**Product:** a vertical tank welding carriage, which brings people and an electrogas welding head to the vertical seams of a storage tank.

**Who needs it**
- Tank-building contractors. Hand welding a thick vertical seam takes many passes, and scaffolding must be moved for each one.
- We build about 12 a year, each to a single customer's order.

**What it must do**
- Close a butt seam in plate 9 to 36 mm thick, with an 18 mm gap, in one pass.
- Weld courses 3,150 mm high, from the second course up, on tanks of 5 m diameter and more.
- Finish a 36 mm seam within 2.5 hours on one spool, then run the head back over the course in 7 minutes or less.
- Go on by crane once per course, then move itself from seam to seam at 2.5 m/min or more.
- Carry 1,400 N of people and tools on each of two decks.

**Limits**
- Mass under 1,000 kg with wire, without hoses.
- Fits 6.0 × 2.4 × 2.4 m on a lorry.
- Guard rails at least 1 m high at every open edge where people stand.
- An emergency stop at the head and on each deck.
- Works outdoors in rain, dust and weld spatter.

**What it connects to**
- 400 V three-phase; 900 W at most, apart from the arc.
- Welding source (up to 750 A), water cooler and gas stay on the ground and arrive in one 48 mm bundle.
- Wire: 1.6 mm on 25 kg spools, EN ISO 544 S350.

**Cost and shop**
- Works cost up to €35,000.
- We are steel fabricators with a small machine shop. There is no money for moulds or casting patterns.
- Plates up to 300 mm long can be tumbled. The edges of longer ones are broken one by one.

## Design

**What hangs on the plate edge**

1. **The cage hangs on the course's top edge.** A clamped track would need 3 m of rail aligned at every seam. A tower on the ground would have to grow with every course. The edge is already there, and one crane lift puts the cage on it.

2. **Wheel load.** I allow 900 kg for the machine. With both people at one end, a wheel carries 8.8/2 + 2.8 × 1,640/1,480 = 7.5 kN.

3. **Overhang.** The centre of gravity lies about 360 mm before the shell. With the cage set 80 mm further out for a small tank and people at the front edge, the tipping moment is 8.8 × 0.45 + 2.8 × 1.0 = 6.8 kN m. Two acetal rollers, 3.5 m below the wheels, take it with 1.9 kN in all.

**Wheels for thick plate and small tanks**

4. **Swivelling forks.** The wheels stand 740 mm either side of the seam. On a 5 m tank the edge there runs at asin(740/2,500) = 17°. A fixed wheel would need 73 × tan 17° + 36/cos 17° = 60 mm between its flanges and would scrub sideways along the edge. The forks turn ±19°, so 45 mm is enough.

5. **Travel drive.** Each wheel has a 0.18 kW brake motor and 225:1 worms, which give 130 N m, or 3.25 kN for the pair. Flange friction (0.3 × 1.9 kN) and rolling (2% of 11.6 kN) need about 0.8 kN.

6. **One drive train, used three times.** Both wheels and the hoist share the same shaft, two UCF206 bearings and gearbox frame. This serves the cost aim better than three special drives. The shaft is 42CrMo4. At 7.5 kN, with about 1.4 kN of side force on the flange, its 30 mm section, counted as 26 mm under the keyway, sees (251 + 60) N m/1.73 cm³ = 180 MPa in bending.

7. **Frame.** Posts are 40 mm square tube. The outriggers over the wheels are 80 × 80 × 5. With the forks in their second seat, 7.5 kN on 0.29 m and 1.4 kN of flange force 0.37 m below the beam's axis give about 80 MPa.

**A head that finds the seam by itself**

8. **The head hangs on a chain.** A rail in the cage would lean with it: on 9 mm plate the wheels stand 27 mm further out than on 36 mm plate. A hanging head stays plumb. Rope on a 115 mm drum would make nine turns and walk about 64 mm sideways. Chain on a pocket wheel stays in one line.

9. **Hoist.** Ten pockets pay out 360 mm a turn. At 3,000 rpm and 1,800:1 that is 600 mm/min, and the servo drive holds any slower speed. Head and shoes draw 95 kg × 9.81 + 0.5 × 480 N = 1.2 kN, and the hanging bundle adds a little. The drive trips at 120 N m, or 2.1 kN, below the eye bolt's 340 kg. The worms lock themselves.

10. **Setting for the tank.** A screw slides the hoist's jib 70 mm out and 40 mm in. Thin plate needs about 38 mm in. A 5 m tank bulges 112 mm between the wheels, more than the jib can follow, so the forks have a second seat 80 mm further in.

11. **Guidance from the gap.** At two levels a sprung vee roller centres the head in the gap from inside, against ball bearings outside. Its 45° flanks suit any usual gap width.

**Closing a 36 mm gap in one pass**

12. **Shoes.** Two water-cooled copper blocks, 70 × 130 × 30 mm, hold the pool. Springs press them with 180 N in front and 300 N behind. Ramps at their feet spread them as the head comes down over the edge. The rear shoe hangs on an 8 mm stainless plate that passes through the gap above the arc.

13. **Current in an 18 mm gap.** An 8 mm wire guide alone has 31 mm² of copper: 24 A/mm² at 750 A. A blade of 8 × 30 mm beside it brings that down to about 3 A/mm² as far as its foot, which takes the contact tip. Silica tape makes both 9.5 mm wide, which leaves 4 mm each side.

14. **Wire.** Gap and bead measure about 800 mm². At 25 mm/min that takes 11.8 m/min of cored wire. A 40 mm roll at 120 rpm gives 14.8. A stepper swings the torch through the plate's depth, up to 50 mm. Two hand slides trim it by ±30 mm.

**People, power and weather**

15. **Decks.** The 6 mm middle deck spans 620 mm at most: 1,400 N on a 300 mm strip gives 120 MPa. A notch 490 mm wide lets the head pass. Aluminium flaps close the ladder hatch and the basket's shaft. A switch keeps the head above the basket's flap while that is down. The tower stands above people, and slots of 34 mm in its grating would let tools drop on them. So the slots are 18 mm wide, under the usual limit of 20, and boards 114 mm high, as on the decks, ring the grating, 60 mm clear of the lifting lug for its shackle. A fixed rail at the tower's hatch would close the way from the ladder, so a gate stands there. It is sprung shut and opens over the grating.

16. **Power.** The cage can travel only while the head is at its top cam, so travelling and welding never overlap. That also keeps the head out of the gap during travel.

17. **Boxes.** Cabinet and control box have no vents, and cables enter from below. Some 55 W over the cabinet's 0.67 m², at 4.5 W/m²K, warm it by about 18 K. Whether the drives bear that on a hot day must be checked against their data.

18. **Hoses and cables.** The bundle goes over a boom and hangs in a loop to the head. Smaller loops let the forks swivel and the jib slide.

**Making twelve a year**

- Frame: sawn S235 tube and laser-cut plate, welded. Sleeves are welded in where bolts pass tubes.
- Spool case and boxes: 2 mm DC01, laser-cut and mostly folded.
- Wheels, shafts, rollers: turned. Slides, oscillator and shoes: milled from bar.
- Edges: plates to 300 mm are tumbled. Longer ones are chamfered by machine; the grating has four holes to hold it down for this. Large cover blanks and the bottom deck are brushed by hand.
- Bought: gear motors, bearings, chain and pocket wheel, feed motor, stepper, hinges, locks, the tower's gate, controls.

**Putting it together**

1. Weld the cage from the bottom deck up, add mast and basket, and paint.
2. Bolt on the wheel units, the tower and the boom.
3. Build the hoist on its jib, run it onto the setting screw, clamp it, and hang its chain bucket.
4. Fit flaps, cabinet, stations and sign.
5. Build the head on its main plate, hang it, and connect the bundle.
6. For service, the spool is behind one door with one knob and a cap with two screws, the feeder's rod swings aside by thumb, and the tape is rewound as it wears.

**Check against the brief**

- Plate 9 to 36 mm, 18 mm gap: met in fit (the rear shoe sets from 9 to 38 mm). Weld quality is to be tested.
- Course of 3,150 mm: met. The head climbs 3,280 mm. The arc starts with 15 mm extra stick-out.
- Tanks from 5 m: met for the wheels' swivel and the jib's setting, down to about 4.6 m.
- Seam within 2.5 h on one spool: 126 min and about 21 of 25 kg, to be confirmed by test.
- Return in 7 min: met, 5.5 min.
- One crane lift per course: not shown yet. The two lugs, one at each end, stand within 30 mm of the centre of gravity from front to rear; their welds and the slings' way past the tower must be worked out, then proved by a test lift.
- Travel 2.5 m/min: met, 3.0.
- 1,400 N on each deck: met for deck plate (120 MPa) and outriggers (80 MPa), as S235 yields at 235. The wheel shafts' 180 MPa reverses at every turn, so fatigue at the keyway must still be worked out. The welded frame as a whole is to be load-tested.
- Under 1,000 kg: not shown yet. The estimate is 900 kg; to be weighed with the guards that are still missing, which have 100 kg in hand.
- Lorry space: met, 5.15 × 2.17 × 1.92 m.
- Guard rails: missed. Front and side rails reach 1.04 m or more, the gate at the tower's hatch reaches 1.08 m, and the shell stands 200 mm behind both decks, or some 350 mm at their ends on a 5 m tank, with the forks in their second seat. Whether those gaps may stay open is undecided; if not, both decks need rear rails that leave the head its way. But the middle deck's notch and the rear of the basket's flap have none, in the model either. Before release each needs a rail or gate 1 m high. The flap's must stand behind the head, on the main beam, as the head hangs over that rear edge while the flap is down; how its ends pass the bundle to the basket's rails, and whether the 285 mm left at the shell are narrow enough, must still be worked out. Rails round the notch would close the way to the cabinet's half of the deck, so another must still be found.
- Stops at head and decks: met, with one more in the basket and one on the tower, as others can set the cage moving under whoever stands there.
- 900 W: met. Travel takes 360/0.65 = 550 W, plus about 100 W of controls. Welding takes less, even at its peak.
- 750 A: density is modest as far as the blade's foot, but about 16 A/mm² in the 8 mm contact tip. Heating is to be tested, and a thicker tip fitted if this one runs too hot; the 8 mm wide foot must then be widened for any thread above M6.
- Rain, dust and spatter: to be tested.
- €35,000: not costed; parts and hours must be priced before release. The shared drive train, plain tube and bought units serve it.

Trade-off I accept: the first course is too low for the cage.

Still open: over the last 140 mm both guide rollers have left the gap, and the shoes ride on the bead; a trial seam must show that this keeps the head centred. The head's cables pass the notch with about 10 mm to spare, which a cage stopped that far off the seam uses up. They must be tied in closer, or the notch widened.

design.py (build123d, millimetres) builds the pieces and their assembly, and ends with product, the parts list, where each made piece names the folder of its shop programs. Its other words: bodies: what moves as one, the first standing still; joins: how the copies of a body hold; joints: a tree, each at 0 in the pose drawn; couples: gears, screws, belts and cables; followers: pushed along until they touch; springs: their two ends; cables: drawn only; order: each copy with the way it comes from, and how far; show: about six seconds of the product at work; stands: false if it is held, hung or bolted down; mounted: what a wall, door or bench holds; carries: the load of its use; yearly: how many are made in a year; spec: the ratings, loads, sizes and flows of such a product; drives: what moves each axis; tools: tool points with their payload. Part 1 of 6:

FILE: design.py
"""Vertical tank welding carriage: a cage that travels on the top edge of a tank shell, and an electrogas head that a chain hoist draws up the seam."""
import math

from build123d import *


# ---- The tank shell that it works on. The seam is x = 0, the outer face y = 0.
PLATE = 36  # thickest plate for one pass
GAP = 18
GIRTH = 925
EDGE = GIRTH + 3150
SHELL_LONG = 3200  # a flat piece of the ring
TRAVEL = 600  # each way on that piece; on a whole ring it is endless
# Run-off tabs, 50 high, are set on the edge at the seam and take the crater; they are left out

# ---- Cage
POST, POST_WALL = 40, 4  # walls of all tubes
RAIL, RAIL_WALL = 30, 3
BEAM, BEAM_WALL = 80, 5
HALF = 925  # seam to the corner posts
FRONT, REAR = -920, -220
DECK_1 = 500
DECK_2 = DECK_1 + 2000
TOP = DECK_1 + 3980
UNDER_TOP = TOP - BEAM
LONG = 2 * HALF - POST
SHORT = REAR - FRONT - POST
NOTCH, NOTCH_Y = HALF - POST / 2 - SHORT, -720  # the head passes here
HATCH_Y = -830  # hinge line of both flaps
JOISTS = (-460, 0, 460)
LOW_RUNGS = [DECK_1 + 325 + 250 * k for k in range(7)]
HIGH_RUNGS = [DECK_2 + 335 + 265 * k for k in range(6)]
RAILS = LOW_RUNGS[1::2] + HIGH_RUNGS[1::2]
DECK_T, DECK_INSET = 6, 10
TOE, TOE_T = 160, 4
WHEEL_X, UPRIGHT_Y = 740, -130
BEAM_Y = 250  # main beam, so far behind the shell that the head passes it on any tank, in either seat of the forks
SLEEVE = (16, 2.5)  # tube and wall of the sleeves that are welded in flush where a bolt passes a tube
VENT = 5  # vent of each closed tube
# Cut edges are broken before the coat. Plates to 300 long are tumbled, and longer ones chamfered;
# the blanks of the large covers, the bottom deck and the tubes' sawn ends are brushed by hand.
EDGE_BREAK = 0.3
LUG, LUG_T, LUG_HOLE = (80, 150), 12, 32
LIFT_Y = -360  # lifting lugs, within 30 of the centre of gravity
SIGN, SIGN_T, SIGN_BOLT = (680, 580), 3, 300
SIGN_Z = (RAILS[-2] + RAILS[-1]) / 2

# ---- Basket, with the third deck and the boom
SHELF = DECK_1 + 3280
BASKET_X = (-270, 320, 825)  # left side, inner edge of the shelf, right side
BASKET_Y = (FRONT + (POST + RAIL) / 2, REAR - (POST + RAIL) / 2)
BASKET_RAILS = (DECK_1 + 3850, DECK_1 + 4400)
BACK_RAILS = (DECK_1 + 3600, BASKET_RAILS[1])  # behind the standing place
BASKET_TOP = BASKET_RAILS[1] + RAIL / 2
BASKET_LONG = BASKET_X[2] - BASKET_X[0] - RAIL
BASKET_DEEP = BASKET_Y[1] - BASKET_Y[0] - RAIL
EDGE_TOE = 100  # on the standing place's inner edge, under a knee rail and a guard chain
TAB, TAB_HOLE, GUARD_CHAIN = (20, 40), 8.5, 14  # the 4 mm chain has a snap hook at each end, and is drawn as a round cable
BOOM, BOOM_LONG = 50, 1230
BOOM_Y = BASKET_Y[1] - RAIL / 2  # its inner end
BOOM_BOLTS = (-340, -800)
BOOM_CLAMPS = (-900, -1470)
BUNDLE = 48
CLAMP, CLAMP_BOLTS, CLAMP_PAD = (86, 30, 66), 66, (90, 40, 10)  # DIN 3015-1, size 6

# ---- Flaps over the ladder hatch and the basket's shaft. Raised, each leans past centre on a front rail.
# Its middle along x, its width and length, the height that it lies on, and y and z of that rail
HATCH_FLAP = (-580, (640, 605), DECK_2 + POST, (FRONT, RAILS[3]))
BASKET_FLAP = (sum(BASKET_X[:2]) / 2, (BASKET_X[1] - BASKET_X[0], 545), SHELF + RAIL, (BASKET_Y[0], BASKET_RAILS[0]))
FLAP_GAP, FLAP_PLAY, FLAP_HINGES = 1, 3, (-200, 0, 200)  # three friction hinges, 15 N m in all, keep a flap raised and let it down gently
FLAP_RIB, FLAP_LEDGE = 540, (540, 20, 10)  # a rib under the edge that has no beam, and a ledge under the hinged one
FLAP_EARS, FLAP_GRIP = (25, 495), (110, 30)  # the basket's flap is cut back to pass under the knee rails; the hatch's has a hand hole
FLAP_SWITCH_X, SENSOR_GAP = 270, 1.5

# ---- Tower
TOWER_X = (-HALF, -HALF + 600)
TOWER_Y = (FRONT, FRONT + 1560)
TOWER_HIGH = 1100
TOWER_RAILS = (TOP + 580, TOP + POST + TOWER_HIGH - 20)
TOWER_WIDE = TOWER_X[1] - TOWER_X[0] - POST
TOWER_DEEP = TOWER_Y[1] - TOWER_Y[0] - POST
TOWER_BARS, GRATING_T = (-380, 320, TOWER_Y[1]), 8
GRATING_Y = (TOWER_BARS[0], TOWER_BARS[-1])  # the ladder hatch lies before it
GRATING = (TOWER_WIDE + 16, GRATING_Y[1] - GRATING_Y[0] + 20)
GRATING_HOLES = (GRATING[0] - 28, 660)  # it is screwed down by these while its edges are broken
GRATING_SLOT = (150, 18)  # under 20 wide, as people work below
TOWER_TOE = TOE - POST - DECK_T  # its boards rise as high as the decks'
TOWER_TOES = (GRATING[0] - 56, GRATING[1] - 12)  # over the boards; they leave 60 beside the lifting lug for a shackle
# A gate between the ladder hatch and the grating, sprung shut: from its pin to its free end, and from bar to bar
GATE = (538, TOWER_RAILS[1] - TOWER_RAILS[0])
GATE_BAR, GATE_PIN, GATE_OFF, GATE_STRIP, GATE_STOP = 25, 12, 16, (40, 6), 35  # the pin stands so far off the strip, which is welded to the rails
GATE_AT = (TOWER_X[1] - RAIL / 2 - GATE_STRIP[1] - GATE_OFF, TOWER_BARS[0], TOWER_RAILS[0])
TOWER_BOLTS = (-825, -425)

# ---- Shaft, bearings and gear motor that both wheels and the hoist share
WHEEL_WIDE, CHEEK_IN, CHEEK_T, CHEEK_HOLE = 69, 37, 12, 50
CHEEK_OUT = CHEEK_IN + CHEEK_T
SHAFT, SHAFT_END, SHAFT_FROM, CENTRE_HOLE = 30, 25, -94, 10
KEY = (50, 8, 7)  # DIN 6885 A
KEY_SEAT, KEY_HUB = 4, 3.3
GEAR_FACE, GEAR_WIDE, GEAR_HUB = 110, 106, 3  # size 063 worm gearbox with a size 030 first stage
GEAR_CENTRES, FIRST_CENTRES, FIRST_X = 63, 30, 145
GEAR_BOLTS = 95
MOTOR_AT = (FIRST_X, GEAR_CENTRES - FIRST_CENTRES, GEAR_WIDE / 2 + 55)
MOTOR_D, MOTOR_LONG, MOTOR_COWL = 122, 235, 100  # IEC 63, with brake
SHAFT_STEP = GEAR_FACE - GEAR_HUB
SHAFT_TO = GEAR_FACE + GEAR_WIDE + GEAR_HUB - 1
ARM, ARM_T = 150, 6
END_WASHER, DOG, DOG_R, DOG_IN = (9, 36, 6), (3, 30), 8.5, 9  # the dog is a pin through the washer, which drives the encoder
SPACER_LONG = GEAR_FACE - ARM_T - CHEEK_OUT
WORM_RATIO = 30
# First stage, the motor's rpm, and rated and peak N m at the shaft. The travel's worms pass 45% of the motor's 1.27 N m.
# The hoist's servo motor is an induction motor in the same frame. It would give 290 N m, but its drive trips at 120: 2.1 kN on the chain, where the head and its shoes draw 1.2.
# Nothing can slip between the chain wheel and the self-locking worms, and the spring brake holds the first of them.
GEARING = {"Travel": (7.5, 1350, 130, 208), "Hoist": (60, 3000, 120, 120)}

# ---- Travel wheels and lower rollers
TREAD, FLANGE, FLANGE_GAP, WHEEL_EDGE = 160, 200, 45, 2
FLANGE_CONE = (7, 12)  # across and deep: it leads the wheel down onto the edge
WHEEL_Y = PLATE - FLANGE_GAP / 2  # the overhang draws the rear flange onto the inner face
AXLE = EDGE + TREAD / 2
SEATS = 80  # a second seat for each fork, further in, for small tanks whose bulge is more than the jib can follow
PAD, SWIVEL_PLATE, PAD_T = (200, 130 + SEATS), (230, 130), 15
FORK_HIGH, FORK_WIDE = UNDER_TOP - 2 * PAD_T - AXLE, FLANGE + 10
CATCH = 230  # the catch leg, below the axle
GUARD_WIDE, GUARD_T, GUARD_GAP = 120, 6, 6  # a guard before and behind each wheel passes so close over the edge
GUARD_SLOT, GUARD_MOUTH, GUARD_LEG = FLANGE_GAP + 8, 96, 150  # its legs find the plate within 25 mm when the cage is craned on
KINGPIN, LOCK_R, SWIVEL = 30, 70, 19  # 19 degrees suit a tank of 4.5 m
ROLLER, ROLLER_HIGH, ROLLER_BORE, ROLLER_LIFT, ROLLER_BOLT = 100, 40, 25, 3, 16.5
FOOT_WIDE, FOOT_T = 90, 20

# ---- Hoist
# 6 x 18 load chain, 20 wide, shackled to the eye and to the bucket; it is drawn as a round cable, and as its wire inside the hoist
CHAIN, CHAIN_WIRE = 18, 6
LINK_SLOT = (22, 7.5)  # what a link passes, in the guide and on the wheel
POCKETS = 10
CHAIN_R = POCKETS * 2 * 18 / (2 * math.pi)
CHAIN_X, CHAIN_Y = 20, -200  # within 12 of the centre of gravity of head and bundle, from full spool to empty
HOIST = (CHAIN_X, CHAIN_Y + CHAIN_R, DECK_1 + 4950)
HOIST_R, HOOD_R, HOOD_T = 90, 74, 4
GUIDE_Z, GUIDE_T, GUIDE_HOLE, GUIDE_MOUTH, GUIDE_SCREWS = -100, 15, 12, 20, 70
WHEEL_CORE = 2 * CHAIN_R - LINK_SLOT[0] - 2  # floor of the groove for the upright links
STRIPPER_T, STRIPPER_TOP, STRIPPER_GAP = 5, -28, 1.5  # it reaches into that groove and peels the chain off
MAST_HEAD, MAST_HEAD_T = (195, 140), 20  # the plate that the jib is clamped to
MAST_X, MAST_Y, MAST_TOP = CHAIN_X + CHEEK_OUT + MAST_HEAD_T + BEAM / 2, BEAM_Y - BEAM, HOIST[2] - 100
# A screw sets the jib in its slots until the head hangs plumb in the seam: out for the bulge of a round tank, in for a thin plate
JIB_SLIDE, JIB_SLOT, JIB_EDGE = (-70, 40), 13, 25
JIB_SCREW, JIB_SCREW_Z, JIB_SCREW_PLAY = 160, MAST_TOP + 30, 0.2
JIB_NUT, JIB_NUT_Y, SCREW_POST = (40, MAST_HEAD_T + BEAM / 2 + 20, 20), MAST_Y - 40, (40, 90, 12)
JIB_BOLTS = [(MAST_Y + dy, MAST_TOP - dz) for dy in (-130, 20) for dz in (40, 110)]
BUCKET, BUCKET_HIGH, BUCKET_Y, BUCKET_Z = 120, 250, 80, DECK_1 + 4330
BUCKET_BOLTS, JIB_TAIL = (BUCKET_Z + 60, BUCKET_Z + 200), 60  # the bucket hangs on a tail of the jib, and stays under the chute
CHUTE, CHUTE_WALL, CHUTE_LONG, CHUTE_LEAN = 35, 2, 290, 29
LOWER, LIFT = 400, 2880  # down to the girth seam; up until the shoes are clear of the run-off tabs

# ---- Head. Heights count from the weld pool.
POOL = GIRTH + 415
MAIN_X, MAIN_T = 68, 12
MAIN_OUT = MAIN_X + MAIN_T
COLUMN_Y = (-300, -105)
SHEET, LIP = 2, 22  # all covers; the inside radius of their bends is one thickness
RIM, LID_INSET, LID_SCREWS, LID_PITCH = 22, 4, 13, 130  # the boxes are welded shut but for a window with this rim, under a sealed lid
GASKET_T, GASKET_FITTED = 3, 2  # closed-cell EPDM, self-adhesive
CASE_X, CASE_Y, CASE_Z = -128, (-430, -40), (525, 995)
CASE_SCREWS = {"front": (630,), "top": (-380, -90), "back": (620, 910), "bottom": (-335, -70)}
EAR_WIDE, EAR_TOP, HANGER_T = 60, 1020, 20
BOX, BOX_AT = (180, 150, 250), (30, CASE_Y[0], 680)
BOX_SCREWS = [(x, z) for x in (-44, MAIN_X + MAIN_T / 2 - BOX_AT[0]) for z in (35, 215)]
BOX_SOCKETS = [(x, y) for y in (-50, -105) for x in (-50, 0, 50)]
# Size, pins and amps of each connector: no plug fits another's socket
CONNECTORS = {"Stepper": (16, 4, 5), "Sensor": (16, 5, 5), "Feed": (20, 5, 10), "Home": (16, 3, 5), "Valve": (16, 2, 5), "Supply": (30, 8, 15)}
BOX_KNOBS, BOX_STOP = [(x, 110) for x in (-50, 0, 50)], (0, 190)
BOX_BUTTONS = {"start": (-50, 50), "halt": (0, 50), "jog": (50, 50), "up": (-50, 190), "down": (50, 190)}  # jog inches the wire; it, up and down run while held
METER_BOX, METER_BOX_AT = (120, 80, 110), (0, CASE_Y[0] - 70, BOX_AT[2] + BOX[2])
METER_BOX_HOLE = (0, -40)
METER, METER_CUT, METER_Z = (72, 36), (68, 33), (32, 78)  # DIN 43700 panel cut-out
BOARD, BOARD_CORNER, BOARD_Z, BOARD_RISE, BOARD_T = (130, 120), 3, 125, 10, 1.6
BOARD_HOLES = [(x, y) for x in (-60, 0, 60) for y in (-55, 55)]
BOARD_PLUGS = {**{name: (x, -45) for name, x in dict(stepper=-52, home=-37, sensor=-24, bus=-9, encoder=6, valve=19, feed=33, supply=49).items()},
               **{name: (12 * k - 54, 45) for k, name in enumerate(("up", "start", "voltage", "volts", "halt", "current", "amps", "swing", "jog", "down"))}}
BUNDLE_Y, BUNDLE_Z, HALL_Z = -250, 385, 415  # so high that the bundle's loop lets the head down to the girth seam
WINDOW = (-160, 90, 130)  # y, z and height of the hoses' way through the main plate
VALVE_AT, VALVE_BOLTS = (-150, 250), 40

# Shoes and their supports
SHOE_WIDE, SHOE_Z, SHOE_T = 70, (-85, 45), 30
SHOE_RAMP = (9, 25)  # deep and high: off the plate shoes and roller holders stand 5 forward, and the head's weight spreads them on these ramps
GROOVE, GROOVE_DEEP = 22, 3  # floor of the groove; its sides open at 45 degrees
SHOE_PINS, SHOE_STOP_Z = (-40, -10), -62
WATER_X, WATER_PORT_Z, WATER_CROSS_Z, WATER_DEEP = 22, -55, 6, 14
GAS_Z, GAS_BOX = 30, (22, 20, 10)
SENSE_AT = (-WATER_X, -SHOE_T / 2, SHOE_Z[1])  # the voltmeter's lead to the work
PIN, PIN_LONG, PIN_PLAY = 12, 80, 0.3  # the play lets a shoe settle flat on the plate
SPRING_FITTED, FLOAT, REAR_FLOAT = 40, (-10, 5), (-5, 5)
SHOE_SPRING = dict(wire=2.5, outer=19.5, active_coils=7, free_length=49, fitted_length=SPRING_FITTED)  # 10 N/mm: two press the front shoe or a guide roller with 180 N
HEAVY_SPRING = dict(SHOE_SPRING, free_length=55)  # two press the rear shoe with 300 N, which keeps the shoe bar's rollers on the plate; one brakes the spool
BAR, BAR_Z = (340, 35), (-72, 8)
BAR_Y = -SHOE_T - SPRING_FITTED - BAR[1] / 2
BAR_MID = sum(BAR_Z) / 2
BAR_BOLTS, ARM_BOLTS, ROLLER_ARM_T = (BAR_MID - 20, BAR_MID + 20), (-15, 15), 12
BLOCK_WIDE, BLOCK_Z, BLOCK_BOLTS = 28, (-72, 530), (283, 367)
BLOCK_Y = PLATE - BAR_Y
THINNEST, THICKEST = 9, 38  # the slots set the rear block, with its shoe and rollers, to these plates
TIE_T, TIE_Z, TIE_CLEAR = 8, (375, 490), 3
BRIDGE_Z = (265, 385)  # only this part of the tie plate passes through the gap
PIPE, PIPE_WALL, PIPE_BEND, PIPE_LEG, PIPE_Y = 10, 1, 20, 40, (-50, 66)  # the rear shoe's water crosses the gap in two pipes, let into the bridge
PIPE_Z = {-1: 312, 1: 338}  # by the side that their legs point to
TIE_BOLTS = [(-155, 395), (-155, 470), (-122, 432)]
STANDOFF_LONG = MAIN_X - TIE_T / 2
PILLAR, SPIGOT = 24, (14, 11)
# At each level a sprung vee roller runs in the gap from inside and centres the head, whatever the gap's width; two ball bearings bear against it outside.
# Over the last 140 mm the head hangs plumb, and the shoes' grooves ride on the bead.
GUIDE_LEVELS = {"lower": 190, "upper": 460}
GUIDE_ROLLER, GUIDE_NOSE, GUIDE_WIDE, GUIDE_BUSH = 50, 6, 24.6, (12, 16, 20)  # its flanks stand at 45 degrees
GUIDE_AXLE = GUIDE_ROLLER / 2 - (GAP - GUIDE_NOSE) / 2  # behind the plate
GUIDE_SLEEVE, AXLE_HOLE = (18, 9), 12.5  # the bearings stand so far off the tie plate, to run beside the gap
HOLDER_X, HOLDER_T, HOLDER_Z, HOLDER_NOTCH = (-14, 31), 22, (-68, 66), 54  # sprung right forward, a holder still passes the plate by 3
HOLDER_PINS, HOLDER_STOP_Z = (-37, 37), 59
BUSH_PRESS = 0.04  # sintered bushes are sold so much over their seats

# Trim slides
SLIDE_Y, SLIDE_Z = -215, 350
BED, SADDLE, SLIDE_HIGH = (120, 60, 16), 60, 44
DOVETAIL, DOVETAIL_HIGH, DOVETAIL_ANGLE, DOVETAIL_PLAY = 36, 8, 60, 0.08
DOVETAIL_LAND, SADDLE_MOUTH, SADDLE_SLOT = 0.6, 28, 8.5
SLIDE_BOLTS, SCREW_Z = 20, 34
DOWEL = (5, 20)  # two in each saddle locate what it carries
END_PLATE_T, END_PLATE_HIGH = 8, 43
TRIM = (BED[0] - SADDLE) / 2
TRIM_THREAD, TRIM_LONG, TRIM_NUT, JOURNAL = 12, 80, 25, 8
KNOB, KNOB_HUB = (36, 14), (20, 10)
SET_FLAT = (END_PLATE_T + 1.5, END_PLATE_T + KNOB_HUB[1] - 1.5)

# Oscillator and torch
TORCH_Y, TORCH_Z = -175, 165
TORCH, TORCH_BELOW = (30, 90, 60), 40
TORCH_PORTS, TORCH_WATER_Z, TORCH_LUG, TORCH_SCREWS = (-24, -1), -21, (26, -22), [(-9, -32), (9, 32)]
GUIDE, GUIDE_WALL, GUIDE_BEND, GUIDE_SOCKET = 8, 1.5, 60, 25
BLADE_WIDE, BLADE_DEEP, BLADE_FOOT = GUIDE, 30, 14  # 750 A and the arc's heat pass through 240 mm2 to the cooled block
WRAP_T, WRAP_Y = 0.75, -80  # silica tape insulates blade and guide from here to the tip, and makes them 9.5 wide
STICK_OUT, TIP_LONG = 50, 22
INSULATOR, INSULATOR_BOLTS, INSULATOR_SUNK = (60, 15), 23, 8
STROKE = 25
OSC_TOP = SLIDE_Z - 2 * SLIDE_HIGH
OSC_Z = OSC_TOP - 36  # screw and rods
OSC_WIDE, OSC_Y, OSC_BOTTOM, OSC_ROOF, OSC_WALL, OSC_PLATE_T = 56, (-229, -115), -22, 22, 15, 10
OSC_STOP = (20, 6)
OSC_BOLTS, OSC_COVER_SCREWS, OSC_COVER_T, SENSOR_Z = 9, (-180, -140), 1.5, -13
SWITCH_COVER_T = 6
ROD, ROD_LONG, ROD_X, ROD_BUSH = 8, 120, 19, (8, 12, 12)
CARRIAGE = (54, 40)
# The home switch looks at the carriage's side, and changes over at mid-stroke: it tells which way home lies, so homing never moves the wire outward.
SENSOR_AT = (-CARRIAGE[0] / 2 - SENSOR_GAP, TORCH_Y + CARRIAGE[1] / 2, SENSOR_Z)
CARRIAGE_Z = (TORCH_Z + TORCH[2] - TORCH_BELOW + INSULATOR[1] - OSC_Z, 20)

# Wire feeder and spool
WIRE = 1.6  # a seam of this course takes 21 kg
FEEDER_T, LEVER_T = 12, 10.8
FEEDER_X = TIE_T / 2 - FEEDER_T  # the face that carries the rolls
FEEDER_OUTLINE = [(-422, 531), (-205, 531), (-205, 565), (-290, 632), (-345, 675), (-358, 695), (-422, 695)]
FEEDER_BOLTS = [(-405, 665), (-305, 615), (-222, 547)]
FEED_AT, FEED_ROLL, FEED_WIDE = (-385, 575), 40, 18
FEED_GROOVE, FEED_FLOOR, FEED_VEE, WIRE_PROUD = 1.5, 0.6, 60, 0.4  # the wire lies in a vee, and stands proud of it
FEED_MODULE = 0.5  # teeth across the vee grip cored wire without crushing it
FEED_TEETH = round(FEED_ROLL / FEED_MODULE) - 2
FEED_HUB, FEED_COLLAR = 24, (30, 2)  # a laminate hub and washer part the live roll from the motor
FEED_SHAFT, FEED_BOLTS, FEED_BOSS, FEED_MOTOR, FEED_SUNK = 12, 44, 32, (56, 168), 6
IDLER = (10, 30, 9)  # bearing 6200
IDLER_AT = (FEED_AT[0] + (FEED_ROLL + IDLER[1]) / 2, FEED_AT[1])  # drawn down on the roll; the wire lifts it by WIRE_PROUD
WIRE_X = FEEDER_X - LEVER_T - 1 - IDLER[2] / 2
WIRE_Y = FEED_AT[0] + FEED_ROLL / 2 + WIRE_PROUD - WIRE / 2
PIVOT, TENSION_Y, TENSION_X = (-340, 607), -275, -19
LEVER_Z = (560, 575)  # its arm
LEVER_OUTLINE = [(-360, LEVER_Z[0]), (-264, LEVER_Z[0]), (-264, LEVER_Z[1]), (-318, LEVER_Z[1]), (-330, 619), (-352, 619)]
LEVER_TIP, LEVER_OPENS, LEVER_STOP, LEVER_SLOT = (-290, 20), 25, 38, 9
# A thumb swings the tension rod off the lever's tip, over a dead centre; the nut keeps its setting.
TENSION_ROD, TENSION_FOOT, TENSION_SWING, TENSION_PIN = 8, -6, 45, (4, 24)
TENSION_THREAD, TENSION_STUD, TENSION_STUD_IN = 5, 55, 12
CUP, CUP_SLEEVE, CUP_FLOAT = (18, 3), 9.5, (-1, 4)
FEED_SPRING = dict(wire=2, outer=14, active_coils=6, free_length=33, fitted_length=25)  # 110 N; 220 N on the wire, which then takes 200 N of push
OUTLET_Y, OUTLET_Z, OUTLET_WIDE, OUTLET_BOLTS = (-385, -255), (531, 547), 25, (-340, -300)
OUTLET_MID = sum(OUTLET_Z) / 2
STRAIGHTENER = (6, 19, 6)  # bearing 626
STRAIGHTEN = 1  # the middle roller bends the wire so far against its cast
STRAIGHTENERS = [(WIRE_Y + side * (STRAIGHTENER[1] + WIRE) / 2 + STRAIGHTEN * (side < 0), 625 + 20 * k) for k, side in enumerate((1, -1, 1))]
INLET, INLET_LONG, INLET_Z = 12, 24, 686
POST_BORE = 6.2
POST_LONG = FEEDER_X - WIRE_X - STRAIGHTENER[2] / 2
SPOOL_AT, SPOOL, SPOOL_BORE, SPOOL_PIN_R = (-222, 813), (350, 103), 50.5, 44.5  # EN ISO 544 S350, with its smallest bore
HUB = SPOOL_BORE - 0.3
SPINDLE_BASE, SPINDLE, BRAKE_T = (70, 30), 16, 2  # the brake holds 2 N m: a full spool runs on by 25 mm of wire
HUB_FLANGE, HUB_BEARING, HUB_ROOM, CAP, CAP_BOLTS = (110, 8), 66, 24, (80, 5), 19
HUB_STOP, HUB_PLAY = (14, 20), 0.5  # a threaded sleeve inside the brake's spring keeps the hub on, and leaves the nut 10 mm to tighten that spring
HUB_LONG = HUB_FLANGE[1] + SPOOL[1]

# ---- Drive cabinet at the back of the middle deck, with its door toward the deck, and the stations
CABINET, CABINET_AT = (520, 150, 380), (600, -245, DECK_2 + POST + DECK_T + RAIL)  # it has no vents: 55 W warm it by 18 K
CABINET_FEET = [(x, y) for x in (-230, 230) for y in (-25, -120)]
GLAND_Y, GLAND_PITCH = -85, 36  # all cables enter from below
CABINET_GLANDS = [(GLAND_PITCH * (k - 5.5), GLAND_Y) for k in range(12)]
DOOR_OVER, DOOR_LEVELS, DOOR_SEAL = 14, (95, 285), (6, 16)  # its reach past the hinged side; heights of hinges and locks; the gasket's edges
DOOR_LOCK_X = RIM + 20 - CABINET[0] / 2
HAT_RAIL, HAT_T, HAT_LONG, HAT_STUDS = (35, 7.5), 1, 290, 270  # top-hat rail, EN 60715
HAT_RAILS = [(-85, 260), (-85, 120)]
# Size and place: the drives stand on studs, the rest clips on the rails
CABINET_DRIVES = {"Inverter": ((72, 110, 143), (190, 260)), "Servo drive": ((60, 110, 143), (105, 260))}
CABINET_GEAR = {"Power supply": ((85, 128, 125), (-5, 260)), "Safety relay": ((22.5, 110, 100), (-70, 260)),
                "Contactor": ((45, 86, 77), (-112, 260)), "Head contactor": ((45, 86, 77), (-165, 260)),
                "Terminal row": ((160, 45, 50), (-45, 120)), "Circuit breaker": ((36, 70, 90), (-165, 120))}
DRIVE_FOOT, STUD_HOLE = (20, 3), 8
EARTH_AT, LID_EARTH, SIDE_EARTH, CAGE_EARTH = (-215, 60), (200, 80), (-30, 45), (305, -275)
STATION_PLATE, STATION_BOLTS = (80, 80), 40
STOP_STATION_AT = (-250, RAILS[1] + (RAIL + STATION_PLATE[1]) / 2)  # x and z: these three stand on a front rail, 1.1 m above their deck
DRIVE_STATION_AT = (210, RAILS[-2] + (RAIL + STATION_PLATE[1]) / 2)
ISOLATOR_AT = (-200, DRIVE_STATION_AT[1])
BASKET_STOP_AT = (BASKET_X[1] + (RAIL + STATION_PLATE[0]) / 2, BASKET_Y[1], SHELF + 770)
TOWER_STOP_AT = (TOWER_X[1] - RAIL / 2, BEAM_Y + 90, TOWER_RAILS[1] - (RAIL + STATION_PLATE[1]) / 2)  # it hangs under the top rail

# ---- Threads and standard parts. Screws without a lock nut are set with locking compound, and plugs with sealant.
PITCH = {3: 0.5, 4: 0.7, 5: 0.8, 6: 1, 8: 1.25, 10: 1.5, 12: 1.75, 16: 2}
CORE = {3: 2.5, 4: 3.3, 5: 4.2, 6: 5, 8: 6.8, 10: 8.5, 12: 10.2, 16: 14}
CLEAR = {3: 3.4, 4: 4.5, 5: 5.5, 6: 6.6, 8: 9, 10: 11, 12: 13.5}
G_QUARTER = dict(d=13.157, pitch=1.337, core=11.8)  # ISO 228 G1/4
G_THREE_EIGHTHS = dict(d=16.662, pitch=1.337, core=15.5)  # ISO 228 G3/8
M10_FINE, M8_FINE = dict(d=10, pitch=1, core=9), dict(d=8, pitch=1, core=7)
CAP_HEAD = {3: (5.5, 2.5), 4: (7, 3), 5: (8.5, 4), 6: (10, 5), 8: (13, 6), 10: (16, 8), 12: (18, 10)}  # head, key
DOME_HEAD = {4: (7.6, 2.2, 2.5), 5: (9.5, 2.75, 3), 8: (14, 4.4, 5)}  # head, height, key
SUNK_HEAD = {6: (13.44, 4)}  # head, key
HEXAGON = {6: (10, 4, 5.2, 7), 8: (13, 5.3, 6.8, 9.2), 10: (16, 6.4, 8.4, 11.4), 12: (18, 7.5, 10.8, 14.4), 16: (24, 10, 14.8, 19.6)}  # flats, head, nut, lock nut
WASHER = {6: (6.4, 12, 1.6), 8: (8.4, 16, 1.6), 10: (10.5, 20, 2), 12: (13, 24, 2.5), 16: (17, 30, 3)}
CLINCH = {5: (6.4, 8.7, 2), 6: (8.7, 11, 4)}  # shank, body, height
SHOE_ROLLER = (12, 32, 10)  # bearing 6201

# ---- Bought units
GEAR_CASE, GEAR_SHAFT, WORM_WHEEL, WORM, WORM_SHAFT = (144, 174), 40, (96, 32), (28, 80), 17
FIRST_CASE, FIRST_WHEEL, FIRST_WORM, MOTOR_FLANGE, GEAR_TAP = (56, 97, 80), (43, 20), 15, 90, 14
ROTOR, BRAKE_DISC, FAN, TERMINAL_BOX = (60, 70), (70, 8), (96, 16), (70, 40, 70)
CHAIN_WHEEL = 140
ENCODER, ENCODER_FLANGE, ENCODER_BELL = (76, 66), (112, 6), 26
FEED_GEAR, FEED_CAP, FEED_KEY, FEED_KEY_SEAT, FEED_KEY_HUB = 60, 18, (16, 4, 4), 2.5, 1.8
FEED_MID = TIE_T / 2 - WIRE_X
FEED_STEP, FEED_TIP = FEED_MID - FEED_WIDE / 2 - FEED_COLLAR[1], FEED_MID + FEED_WIDE / 2 - 0.4
SPOOL_CORE, SPOOL_WALL, WIRE_PACK = 200, 6, 325
CLAMP_COVER, HALL, HALL_FOOT = 3, (56, 20, 66), 6
VALVE, VALVE_FOOT, VALVE_COIL, VALVE_TAIL = (26, 30, 26), (52, 3), (30, 40), 22
BARB_3_8 = dict(thread=G_THREE_EIGHTHS["d"], flats=19, high=7, hose=10, barb=11.2, tail=24, bore=7.5)
BARB_1_4 = dict(BARB_3_8, thread=G_QUARTER["d"], flats=17, high=6)
GAS_BARB = dict(BARB_1_4, hose=8, barb=9, tail=22, bore=6)
BARB_THREAD, SEAL_T, SEAL_3_8, SEAL_1_4 = 8, 1.5, (17, 21), (13.5, 18)
PLUG_LONG, NIPPLE, NIPPLE_LONG = 8, (14, 6), 26
CABLE_LUG, LUG_BARREL = (25, 4), (19, 22, 50)  # palm; barrel's diameter, start and end
HOSE_TAIL = (14, 6, 3)  # its collar's diameter, socket and shoulder
SENSOR_LONG, SENSOR_NUT = 30, (13, 4)
SOCKET_FLANGE, SOCKET_FRONT, SOCKET_BACK, PLUG_TO = 2.5, 11.5, 12, 40
GROMMET, GROMMET_BORE, GROMMET_LIP = 16, 11, 1.5
GLAND, GLAND_HIGH = 16, 25
METER_BEZEL, METER_DEEP = 5, 40
STATION, STATION_GLAND = (68, 68, 53), 20
ISOLATOR, ISOLATOR_GLANDS = (100, 68, 70), (22, -22)  # mains in and out
DOOR_HINGE, DOOR_HINGE_OFF, DOOR_HINGE_WING, DOOR_KNUCKLE, DOOR_PIN = (10, 60), 8, 4, 26, (5, 8, 2)  # the pin's shank and head
LOCK, LOCK_FLATS, LOCK_HEAD, LOCK_PLUG, LOCK_KEY, LOCK_NUT = (19, 16), 16, (23, 2.5), 13, 7, (22, 3)
LOCK_TONGUE, LOCK_CRANK, LOCK_RAMP = (35, 16, 2), 14, (1.5, 5)
DRIVE_STATION, STATION_STOP, STATION_FEET, STATION_BUTTON = 260, -90, (-80, 80), (22, 10, 4)  # its length; places along it; a button's size and travel
STATION_BUTTONS = {name: 32 * k - 30 for k, name in enumerate(("drive right", "drive left", "drive up", "drive down", "reset"))}  # the first four run while held
WELD_STUD, WELD_STUD_FLANGE, WELD_STUD_NECK = (6, 12), (7.5, 1), 2  # ISO 13918 PT
KNURLED_NUT = ((10, 6.5), (20, 11.5))  # DIN 466 M5: collar, head
SHOE_PIN = dict(d=PIN, long=PIN_LONG, thread=10, reach=16, neck=(7.9, 3), head=(18, 8), key=6)  # ISO 7379
PIVOT_PIN = dict(d=8, long=25, thread=6, reach=11, neck=(4.6, 2.6), head=(13, 5.5), key=4)
ROLLER_PIN = dict(SHOE_PIN, long=25)
STUD_LONG, STUD_IN, DRIVE_PIN = 140, 22, (8, 20)

# ---- Units as sold
UCF_A = 108  # side of the flange
UCF_W = 80  # hub diameter at the flange
UCF_E = 83  # bolt spacing
UCF_HOLE = 12  # bolt hole
UCF_G = 14  # flange thickness
UCF_HUB = 31  # height of the housing
UCF_I = 18  # height of the bearing's middle
UCF_BORE = 30  # shaft diameter
UCF_SEAT = 62  # ball seat of the insert
UCF_B = 38.1  # inner ring's length
UCF_SHORT = 15.9  # inner ring from the middle to its short end
UCF_BO = 19  # insert's outer ring width
UCF_RIM = 39.7  # inner ring's outside
UCF_GRUB = 6  # two grub screws, 120 degrees apart
UCF_KEY = 3  # hexagon key for them
UCF_END = 5  # grub screws from the long end
STEPPER_S = 42.3  # side of the square flange
STEPPER_L = 34  # body length behind the flange's face
STEPPER_P = 31  # pitch of the four screw holes
STEPPER_HOLE = 3  # tapped screw hole's thread
STEPPER_DEEP = 4.5  # depth of the screw hole
STEPPER_PILOT = 22  # centring boss's diameter
STEPPER_PH = 2  # centring boss's height
STEPPER_D = 8  # screw's outer diameter
STEPPER_SL = 100  # screw's length from the flange's face
STEPPER_FRONT = 8  # front end cap's thickness
STEPPER_REAR = 9  # rear end cap's thickness
STEPPER_CH = 4.5  # chamfer of the four corners
STEPPER_NUT = 22  # nut flange's diameter
STEPPER_NT = 3.5  # nut flange's thickness
STEPPER_NB = 10.2  # nut barrel's diameter
STEPPER_NL = 15  # nut's whole length
STEPPER_NP = 16  # circle of the nut's four screw holes
STEPPER_NH = 3.5  # nut's screw hole
STOP_D = 22  # threaded body in the hole
STOP_COLLAR = 29.5  # collar diameter
STOP_COLLAR_H = 11  # collar height
STOP_HEAD = 40  # mushroom head diameter
STOP_HEAD_H = 19  # head height
STOP_RISE = 39  # head's top above the panel, without a key
STOP_TRAVEL = 5  # travel to the latch
STOP_PANEL = 2  # panel thickness that it is drawn for
STOP_MAX_PANEL = 5  # thickest panel
STOP_NUT = 29  # fixing ring diameter
STOP_NUT_H = 6  # fixing ring height
STOP_DEEP = 47  # depth behind the panel's front, without solder tabs
STOP_BLOCK_W = 10  # width of one contact block
STOP_BLOCK_L = 38  # length of the contact blocks
STOP_BLOCKS = 2  # contact blocks side by side
STOP_SCREW = 5.5  # head of a terminal screw, turned from behind (0: solder tabs)
BUTTON_BARREL = 19  # barrel thread, major diameter
BUTTON_HEAD = 22  # head diameter
BUTTON_HEAD_H = 2  # head height
BUTTON_BUTTON = 14.5  # button diameter
BUTTON_RAISE = 0.3  # how far the button stands above the head
BUTTON_TRAVEL = 2.5  # button travel
BUTTON_THREAD_L = 16  # threaded length behind the panel's front
BUTTON_DEPTH = 30  # depth behind the panel's front, without the tabs
BUTTON_TABS = [[-4.75, 0], [0, 0], [4.75, 0]]  # tabs' places, x and y
BUTTON_TAB_L = 7  # tab length
BUTTON_NUT = 22  # nut across flats
BUTTON_PANEL = 2  # panel thickness for which the nut is drawn
POT_D = 16.5  # body diameter
POT_DEPTH = 8.5  # body depth behind the panel
POT_BUSH = 7  # bush thread, major diameter
POT_BUSH_L = 7  # bush length from the panel's back
POT_SHAFT = 6  # shaft diameter
POT_LEN = 20  # shaft's end from the panel's back
POT_FLATS = [[4.5, 10]]  # flat on a D shaft: thickness left, length
POT_NUT = 10  # nut across flats
POT_PANEL = 2  # panel thickness for which the nut is drawn
POT_TAB_Y = 7.8  # locating tab, from the shaft's axis along x
POT_LUG = 5  # lug spacing
POT_REACH = 17.5  # lug ends from the shaft's axis
DIAL_D = 20  # grip diameter
DIAL_SKIRT = 27  # diameter of the skirt, or of the grip where there is none
DIAL_H = 18  # height
DIAL_SHAFT = 6  # bore
DIAL_FLAT = 4.5  # from the flat to the far side of the bore; over SHAFT where there is no flat
DIAL_DEPTH = 15  # how far the shaft enters, from the underside
DIAL_NUT = 16  # diameter of the hollow that covers the shaft's nut
DIAL_NUT_H = 3  # depth of that hollow
DIAL_FLUTES = 20  # flutes round the grip
SWITCH_A = 48  # front plate, square
SWITCH_PLATE = 5  # front plate thickness
SWITCH_SHAFT = 5.8  # shaft diameter
SWITCH_DEEP = 7  # how far the shaft enters the box
SWITCH_GRIP = 34  # knob's grip length
SWITCH_KNOB_D = 29  # knob's disc
SWITCH_KNOB_H = 20  # knob height above the plate
SWITCH_ANGLES = [0, 90]  # knob angles of the positions, clockwise from the top
STAR_D = 50  # diameter over the lobes
STAR_H = 34  # height
STAR_HUB = 18  # hub diameter
STAR_HUB_H = 17  # hub's face to the lobes' underside
STAR_THREAD = 10  # thread diameter
STAR_INSERT = 13  # diameter of the steel moulded in
STAR_BORE = 18  # thread depth of the bush (in a knob with a stud: depth of its anchor)
EYE_D = 12  # thread, major diameter
EYE_PITCH = 1.75  # thread pitch
EYE_L = 20.5  # thread length below the collar
EYE_COLLAR = 30  # collar diameter
EYE_E = 10  # collar height
EYE_OUTER = 54  # ring, outer diameter
EYE_INNER = 30  # ring, inner diameter
EYE_H = 53  # from the seat to the ring's top
CLIP_T = 1.5  # ring thickness
CLIP_LUG = 5  # height of the lugs, across the ring
CLIP_B = 3.5  # ring's width opposite the gap
CLIP_HOLE = 2  # plier holes
CLIP_WIDE = 4  # width of a lug, along the ring
CLIP_GROOVE = 28.6  # groove diameter
CLIP_GAP = 4.2  # gap between the lugs, fitted
FRICTION_L = 60  # length along the pin
FRICTION_W = 60  # width, open flat
FRICTION_T = 7  # leaf thickness
FRICTION_K = 16  # barrel diameter
FRICTION_PIN = 8  # pin diameter
FRICTION_SPLIT = 37.2  # length of the fixed leaf's barrel
FRICTION_P = 36  # screw pitch, both ways
FRICTION_HOLE = 6.4  # screw hole

X, Y, Z = Vector(1, 0, 0), Vector(0, 1, 0), Vector(0, 0, 1)
UP = (Align.CENTER, Align.CENTER, Align.MIN)
DRILLED = []  # every machined hole, as it is drawn; the programs are written from this


# ======== Features

def at(origin, z=Z, x=None):
    return Location(Plane(origin, x_dir=x, z_dir=z))


def about(middle, size):
    return middle - size / 2, middle + size / 2


def ring_of(d, count=4, start=0):
    return [(d / 2 * math.cos(a), d / 2 * math.sin(a)) for a in (math.radians(start + 360 / count * k) for k in range(count))]


def slab(x, y, z, mode=Mode.ADD):
    with Locations((x[0], y[0], z[0])):
        Box(x[1] - x[0], y[1] - y[0], z[1] - z[0], align=Align.MIN, mode=mode)


def barrel(origin, way, d, length, mode=Mode.ADD):
    with Locations(at(origin, way)):
        Cylinder(d / 2, length, align=UP, mode=mode)


def disc(d, z0, z1, mode=Mode.ADD):
    barrel((0, 0, z0), Z, d, z1 - z0, mode)


def prism(flats, z0, z1, mode=Mode.ADD):
    with BuildSketch(Plane.XY.offset(z0)) as hexagon:
        RegularPolygon(flats / 2, 6, major_radius=False)
    extrude(hexagon.sketch, amount=z1 - z0, mode=mode)


def sink(places, way, d, depth, pointed=False):
    with Locations(*[at(p, way) for p in places]):
        Cylinder(d / 2, depth, align=UP, mode=Mode.SUBTRACT)
        if pointed:
            with Locations((0, 0, depth)):
                Cone(d / 2, 0, d / 2 / math.tan(math.radians(70)), align=UP, mode=Mode.SUBTRACT)


def drilled(places, way, d, depth, blind=False, kind="drill"):
    """Holes that enter at places and run along way. kind: drill, ream or counterbore."""
    sink(places, way, d, depth, blind)
    DRILLED.extend(dict(kind=kind, at=tuple(p), way=tuple(way), d=d, depth=depth, blind=blind) for p in places)


def funnel(place, way, d, depth, mouth):
    """A through hole with a 90 degree countersink."""
    drilled([place], way, d, depth)
    DRILLED[-1]["countersink"] = mouth
    with Locations(at(place, way)):
        Cone(mouth / 2, 0, mouth / 2, align=UP, mode=Mode.SUBTRACT)


def lead_in(places, way, d, edge=0.5):
    """The chamfer at the mouth of a bore."""
    with Locations(*[at(p, way) for p in places]):
        Cone(d / 2 + edge, 0, d / 2 + edge, align=UP, mode=Mode.SUBTRACT)
    DRILLED.extend(dict(kind="chamfer", at=tuple(p), way=tuple(way), d=d + 2 * edge, depth=d / 2 + edge, blind=True) for p in places)


def pin_seats(places, way, d, depth):
    """Blind holes, reamed tight for a pin that stops on their step; the drill goes 1.5 further."""
    sink(places, way, d - 0.2, depth + 1.5, True)
    sink(places, way, d - 0.03, depth)
    DRILLED.extend(dict(kind="ream", at=tuple(p), way=tuple(way), d=d - 0.03, depth=depth, blind=True) for p in places)


def tapped(places, way, d, depth, blind=True, pitch=None, core=None, deep=None):
    """Tapped holes; a blind one is drilled three pitches further, or to deep."""
    pitch, core = pitch or PITCH[d], core or CORE[d]
    deep = deep or depth + 3 * pitch * blind
    sink(places, way, d, depth)
    if blind:
        sink(places, way, core, deep, True)
    DRILLED.extend(dict(kind="tap", at=tuple(p), way=tuple(way), d=d, depth=depth, blind=blind, pitch=pitch, core=core, deep=deep) for p in places)


def rims(part, d):
    """The round edges of that diameter."""
    return [e for e in part.edges().filter_by(GeomType.CIRCLE) if abs(2 * e.radius - d) < 1e-4]


def ends(part, d):
    """The round edges of that diameter in the two end faces."""
    box = part.part.bounding_box()
    return [e for e in rims(part, d) if min(abs(e.arc_center.Z - box.min.Z), abs(e.arc_center.Z - box.max.Z)) < 1e-4]


def outline(points, radius, plane=Plane.XY):
    with BuildSketch(plane) as flat:
        Polygon(*points, align=None)
        fillet(flat.vertices(), radius)
    return flat.sketch if flat.sketch.faces()[0].normal_at().dot(plane.z_dir) > 0 else Sketch([-flat.sketch.faces()[0]])


def channel(plane, width, leg, t=SHEET):
    """Section of a sheet with two flanges: its back lies on the plane's x axis."""
    with BuildSketch(plane) as section:
        with Locations((0, leg)):
            RectangleRounded(width, 2 * leg, 2 * t)
            RectangleRounded(width - 2 * t, 2 * (leg - t), t, mode=Mode.SUBTRACT)
        Rectangle(width, leg, align=(Align.CENTER, Align.MIN), mode=Mode.INTERSECT)
    return section.sketch


def tube(length, w, h, wall, bolts=(), vent=True):
    """A length of box section along z. bolts: (across, along, "x" or "y", hole), through both walls."""
    with BuildPart() as part:
        with BuildSketch():
            RectangleRounded(w, h, 1.5 * wall)
            RectangleRounded(w - 2 * wall, h - 2 * wall, wall / 2, mode=Mode.SUBTRACT)
        extrude(amount=length)
        if vent and not bolts:
            drilled([(0, -h / 2, min(60, length / 2))], Y, VENT, wall)
        for across, along, axis, d in bolts:
            if axis == "x":
                drilled([(-w / 2, across, along)], X, d, w)
            else:
                drilled([(across, -h / 2, along)], Y, d, h)
    return part.part


def post(length, bolts=(), vent=True):
    return tube(length, POST, POST, POST_WALL, bolts, vent)


def rail(length, bolts=(), vent=True):
    return tube(length, RAIL, RAIL, RAIL_WALL, bolts, vent)


def plate(size, t, radius=3):
    with BuildPart() as part:
        with BuildSketch():
            RectangleRounded(*size, radius)
        extrude(amount=t)
    return part.part


def sleeve(outside, bore, length, edge=0.5, kind="drill"):
    with BuildPart() as part:
        disc(outside, 0, length)
        drilled([(0, 0, length)], -Z, bore, length, kind=kind)
        chamfer(ends(part, outside) + ends(part, bore), edge)
    return part.part


def keyway(bore, wide, deep, z0, z1):
    """A hub's keyway, toward +y."""
    slab(about(0, wide), (0, bore / 2 + deep), (z0, z1), Mode.SUBTRACT)


# ======== Cage

def make_front_post():
    return post(TOP - DECK_1, vent=False)


def make_rear_post():
    return post(UNDER_TOP - DECK_1, vent=False)


def make_long_beam():
    return post(LONG)


def make_short_beam():
    return post(SHORT)


def make_notch_beam():
    return post(2 * NOTCH)


def make_upright_stay():
    return post(UPRIGHT_Y - REAR - POST)


def make_top_front_beam():
    return post(LONG, [(0, x + LONG / 2, "y", SLEEVE[0]) for x in TOWER_BOLTS])


def make_top_side_beam():
    return tube(BEAM_Y - BEAM / 2 - FRONT - POST / 2, POST, BEAM, POST_WALL)


def make_top_rear_beam():
    return tube(SHORT, POST, BEAM, POST_WALL)


def make_main_beam():
    return tube(2 * HALF + POST, BEAM, BEAM, BEAM_WALL, [(0, x + HALF + POST / 2, "y", SLEEVE[0]) for x in TOWER_X])


def make_outrigger():
    return tube(BEAM_Y - BEAM / 2 - REAR - POST / 2, BEAM, BEAM, BEAM_WALL)


def make_mast():
    return tube(MAST_TOP - UNDER_TOP, BEAM, BEAM, BEAM_WALL)


def make_mast_head():
    """Drawn in y and z, about the top of the mast's rear face."""
    with BuildPart() as part:
        with BuildSketch():
            RectangleRounded(*MAST_HEAD, 6, align=Align.MAX)
        extrude(amount=MAST_HEAD_T)
        tapped([(y - MAST_Y - BEAM / 2, z - MAST_TOP, MAST_HEAD_T) for y, z in JIB_BOLTS], -Z, 12, MAST_HEAD_T, blind=False)
    return part.part


def screw_lug(size):
    """A lug for the jib's screw, which is the z axis; it is welded by its far end, toward -y."""
    wide, long, t = size
    with BuildPart() as part:
        with BuildSketch():
            with Locations((0, wide / 2)):
                RectangleRounded(wide, long, 3, align=(Align.CENTER, Align.MAX))
        extrude(amount=t)
    return part.part


def make_screw_post():
    with BuildPart() as part:
        add(screw_lug(SCREW_POST))
        sink([(0, 0, 0)], Z, CLEAR[12], SCREW_POST[2])
    return part.part


def round_tube(outside, wall, length):
    with BuildPart() as part:
        disc(outside, 0, length)
        disc(outside - 2 * wall, 0, length, Mode.SUBTRACT)
    return part.part


def make_rail_sleeve():
    return round_tube(*SLEEVE, RAIL)


def make_post_sleeve():
    return round_tube(*SLEEVE, POST)


def make_boom_sleeve():
    return round_tube(*SLEEVE, BOOM)


def make_beam_sleeve():
    return round_tube(*SLEEVE, BEAM)


def make_beam_cap():
    return plate((BEAM - BEAM_WALL, BEAM - BEAM_WALL), TOE_T, BEAM_WALL)


def make_long_rail():
    return rail(LONG)


def make_sign_rail():
    return rail(LONG, [(0, LONG / 2 + x, "x", SLEEVE[0]) for x in (-SIGN_BOLT, SIGN_BOLT)])


def make_rung():
    return rail(SHORT)


def deck():
    """A deck's sheet between the posts."""
    with BuildSketch() as flat:
        with Locations((0, (FRONT + REAR) / 2)):
            Rectangle(2 * HALF + POST - 2 * DECK_INSET, REAR - FRONT + POST - 2 * DECK_INSET)
            with GridLocations(2 * HALF, REAR - FRONT, 2, 2):
                Rectangle(POST + 4, POST + 4, mode=Mode.SUBTRACT)
    return flat.sketch


def make_bottom_deck():
    with BuildPart() as part:
        with BuildSketch():
            add(deck())
            with Locations((0, (FRONT + REAR) / 2)):
                with GridLocations(JOISTS[2], SHORT - 80, 4, 2):
                    Circle(6, mode=Mode.SUBTRACT)  # drains
        extrude(amount=DECK_T)
    return part.part


def hinge_screws(middle, y):
    """The screws of one leaf of each of a flap's hinges."""
    return [(x, y) for hinge in FLAP_HINGES for x in about(middle + hinge, FRICTION_P)]


def cabinet_feet():
    """Where the cabinet's four screws stand on the deck."""
    return [(CABINET_AT[0] + x, CABINET_AT[1] + y) for x, y in CABINET_FEET]

def make_middle_deck():
    with BuildPart() as part:
        with BuildSketch():
            add(deck())
            with Locations((0, NOTCH_Y - DECK_INSET)):
                RectangleRounded(2 * (NOTCH + DECK_INSET), SHORT, 8, align=(Align.CENTER, Align.MIN), mode=Mode.SUBTRACT)
            with Locations((HATCH_FLAP[0] + HATCH_FLAP[1][0] / 2 + FLAP_PLAY, HATCH_Y - FLAP_GAP)):
                RectangleRounded(LONG, LONG, 3, align=(Align.MAX, Align.MIN), mode=Mode.SUBTRACT)  # ladder hatch
            with Locations((-NOTCH, NOTCH_Y - DECK_INSET)):
                Rectangle(2 * POST, SHORT, align=(Align.CENTER, Align.MIN), mode=Mode.SUBTRACT)
            with Locations((WHEEL_X, FRONT + 60), (WHEEL_X, REAR - 60)):
                Circle(6, mode=Mode.SUBTRACT)  # drains
            with Locations(*hinge_screws(HATCH_FLAP[0], HATCH_Y - FRICTION_P / 2), *cabinet_feet(), CAGE_EARTH):
                Circle(CLEAR[6] / 2, mode=Mode.SUBTRACT)
            with Locations((CABINET_AT[0], CABINET_AT[1] + GLAND_Y)):
                SlotOverall(len(CABINET_GLANDS) * GLAND_PITCH, GLAND_PITCH, mode=Mode.SUBTRACT)  # the cabinet's cables pass here
        extrude(amount=DECK_T)
    return part.part


def make_long_toe_board():
    return plate((2 * HALF + POST - 12, TOE), TOE_T)


def make_station_plate():
    with BuildPart() as part:
        add(plate(STATION_PLATE, TOE_T))
        sink([(x, 0, 0) for x in about(0, STATION_BOLTS)], Z, CLEAR[5], TOE_T)
    return part.part


def make_side_toe_board():
    return plate((REAR - FRONT + POST - 12, TOE), TOE_T)


def make_lug():
    with BuildPart() as part:
        with BuildSketch() as flat:
            Rectangle(*LUG, align=(Align.CENTER, Align.MIN))
            fillet(flat.vertices().group_by(Axis.Y)[-1], 36)
            with Locations((0, LUG[1] - 36)):
                Circle(LUG_HOLE / 2, mode=Mode.SUBTRACT)
        extrude(amount=LUG_T)
    return part.part


def make_sign():
    with BuildPart() as part:
        with BuildSketch():
            RectangleRounded(*SIGN, 8)
            with GridLocations(2 * SIGN_BOLT, RAILS[-1] - RAILS[-2], 2, 2):
                Circle(CLEAR[8] / 2, mode=Mode.SUBTRACT)
        extrude(amount=SIGN_T)
    return part.part


# ======== Basket, boom and tower

def make_basket_post():
    return rail(BASKET_TOP - SHELF, vent=False)


def make_shelf_hanger():
    return rail(BASKET_TOP - SHELF, vent=False)


def make_basket_long_rail():
    return rail(BASKET_LONG)


def make_basket_side_rail():
    return rail(BASKET_DEEP)


def make_boom_rail():
    return rail(BASKET_DEEP, [(0, y - BASKET_Y[0] - RAIL / 2, "y", SLEEVE[0]) for y in BOOM_BOLTS])


def make_shelf_rear_bar():
    return rail(BASKET_X[2] - BASKET_X[1] - RAIL)


def make_short_rail():
    return rail(TOWER_WIDE)


def make_shelf():
    """The standing place, and a strip along the front for the flap's hinges."""
    left, inner, right = BASKET_X
    front, rear, lap, edge, hinge = BASKET_Y[0] - 8, BASKET_Y[1] + 8, RAIL / 2 + 2, inner + FLAP_PLAY, HATCH_Y - FLAP_GAP
    with BuildPart() as part:
        with BuildSketch():
            Polygon((left - 8, front), (right + 8, front), (right + 8, rear), (edge, rear), (edge, hinge), (left - 8, hinge), align=None)
            with Locations((left, BASKET_Y[0]), (right, BASKET_Y[0]), (right, BASKET_Y[1]), (inner, BASKET_Y[1])):
                Rectangle(2 * lap, 2 * lap, mode=Mode.SUBTRACT)
            with Locations(*hinge_screws(BASKET_FLAP[0], HATCH_Y - FRICTION_P / 2)):
                Circle(CLEAR[6] / 2, mode=Mode.SUBTRACT)
        extrude(amount=DECK_T)
    return part.part


def make_edge_toe_board():
    return plate((BASKET_DEEP - 12, EDGE_TOE), TOE_T)


def make_rail_tab():
    """It is welded by its end at y = 0, and takes the guard chain's hook or the flap's switch."""
    with BuildPart() as part:
        with BuildSketch() as flat:
            Rectangle(*TAB, align=(Align.CENTER, Align.MIN))
            fillet(flat.vertices().group_by(Axis.Y)[-1], 8)
            with Locations((0, TAB[1] - TAB[0] / 2)):
                Circle(TAB_HOLE / 2, mode=Mode.SUBTRACT)
        extrude(amount=TOE_T / 2, both=True)
    return part.part


def flap(size):
    """A flap's sheet; the hinge line is y = 0."""
    with BuildSketch() as flat:
        with Locations((0, FLAP_GAP)):
            RectangleRounded(size[0], size[1] - FLAP_GAP, 6, align=(Align.CENTER, Align.MIN))
        with Locations(*hinge_screws(0, FRICTION_P / 2)):
            Circle(CLEAR[6] / 2, mode=Mode.SUBTRACT)
    return flat.sketch


def make_hatch_flap():
    size = HATCH_FLAP[1]
    with BuildPart() as part:
        with BuildSketch():
            add(flap(size))
            with Locations((0, size[1] - 2 * FLAP_GRIP[1])):
                SlotOverall(*FLAP_GRIP, mode=Mode.SUBTRACT)
        extrude(amount=DECK_T)
    return part.part


def make_basket_flap():
    size = BASKET_FLAP[1]
    with BuildPart() as part:
        with BuildSketch():
            add(flap(size))
            with Locations(*[(x, FLAP_EARS[1]) for x in about(0, size[0])]):
                RectangleRounded(2 * FLAP_EARS[0], size[1], 6, align=(Align.CENTER, Align.MIN), mode=Mode.SUBTRACT)
        extrude(amount=DECK_T)
    return part.part


def make_flap_rib():
    return rail(FLAP_RIB, vent=False)


def make_flap_ledge():
    return plate(FLAP_LEDGE[:2], FLAP_LEDGE[2])


def make_boom():
    return tube(BOOM_LONG, BOOM, BOOM, RAIL_WALL, [(0, y - BOOM_Y + BOOM_LONG, "y", SLEEVE[0]) for y in BOOM_BOLTS])


def make_clamp_pad():
    with BuildPart() as part:
        add(plate(CLAMP_PAD[:2], CLAMP_PAD[2]))
        tapped([(x, 0, CLAMP_PAD[2]) for x in about(0, CLAMP_BOLTS)], -Z, 6, CLAMP_PAD[2], blind=False)
    return part.part


def make_tower_sill():
    return post(TOWER_DEEP + 2 * POST, [(0, BEAM_Y - FRONT + POST / 2, "y", SLEEVE[0])])


def make_tower_cross_bar():
    return post(TOWER_WIDE)


def make_tower_front_bar():
    return post(TOWER_WIDE, [(0, x - TOWER_X[0] - POST / 2, "y", SLEEVE[0]) for x in TOWER_BOLTS])


def make_tower_post():
    return post(TOWER_HIGH)


def make_tower_rail():
    return rail(TOWER_DEEP)


def make_tower_side_board():
    return plate((TOWER_TOES[1], TOWER_TOE), TOE_T)


def make_tower_end_board():
    return plate((TOWER_TOES[0] - 2 * TOE_T - 4, TOWER_TOE), TOE_T)


def make_gate_stop():
    """The closed gate bears on it, and can't swing out over the hatch."""
    return plate((GATE_STOP, GATE[1] + RAIL), GATE_STRIP[1])


def make_grating():
    with BuildPart() as part:
        with BuildSketch():
            RectangleRounded(*GRATING, 3)
            with GridLocations(30, 165, 17, 6):
                SlotOverall(*GRATING_SLOT, rotation=90, mode=Mode.SUBTRACT)
            with GridLocations(*GRATING_HOLES, 2, 2):
                Circle(CLEAR[8] / 2, mode=Mode.SUBTRACT)
            with Locations(*[(x, (GRATING_Y[1] - GRATING_Y[0]) / 2) for x in about(0, TOWER_X[1] - TOWER_X[0])]):
                Rectangle(POST + 4, POST + 4, mode=Mode.SUBTRACT)
        extrude(amount=GRATING_T)
    return part.part


# ======== Wheel forks and lower rollers. A fork's pieces have the axle as z and y up.

def make_swivel_pad():
    reach = SWIVEL - math.degrees(0.5 / LOCK_R)
    with BuildPart() as part:
        with BuildSketch():
            RectangleRounded(*PAD, 15)
            with GridLocations(0, SEATS, 1, 2):
                Circle(KINGPIN / 2, mode=Mode.SUBTRACT)
                for middle in (0, 180):
                    SlotArc(CenterArc((0, 0), LOCK_R, middle - reach, 2 * reach), 13, mode=Mode.SUBTRACT)
        extrude(amount=PAD_T)
    return part.part


def make_swivel_plate():
    with BuildPart() as part:
        with BuildSketch():
            RectangleRounded(*SWIVEL_PLATE, 15)
            Circle(KINGPIN / 2, mode=Mode.SUBTRACT)
        extrude(amount=PAD_T)
        tapped([(x, 0, PAD_T) for x in (-LOCK_R, LOCK_R)], -Z, 12, PAD_T, blind=False)
    return part.part


def make_kingpin():
    with BuildPart() as part:
        disc(KINGPIN + 10, -6, 0)
        disc(KINGPIN - 0.3, 0, 2 * PAD_T - 1)
        chamfer(ends(part, KINGPIN - 0.3) + ends(part, KINGPIN + 10), 1)
    return part.part


def bearing_seat():
    """Shaft hole and bolt holes for a UCF206 unit."""
    sink([(0, 0, 0)], Z, CHEEK_HOLE, CHEEK_T)
    tapped([(x, y, CHEEK_T) for x in about(0, UCF_E) for y in about(0, UCF_E)], -Z, 10, CHEEK_T, blind=False)


def make_front_cheek():
    side = FORK_WIDE / 2
    with BuildPart() as part:
        with BuildSketch() as flat:
            Polygon((-side, -66), (side, -66), (side, FORK_HIGH), (-side, FORK_HIGH), align=None)
            fillet(flat.vertices().group_by(Axis.Y)[0], 25)
        extrude(amount=CHEEK_T)
        bearing_seat()
    return part.part
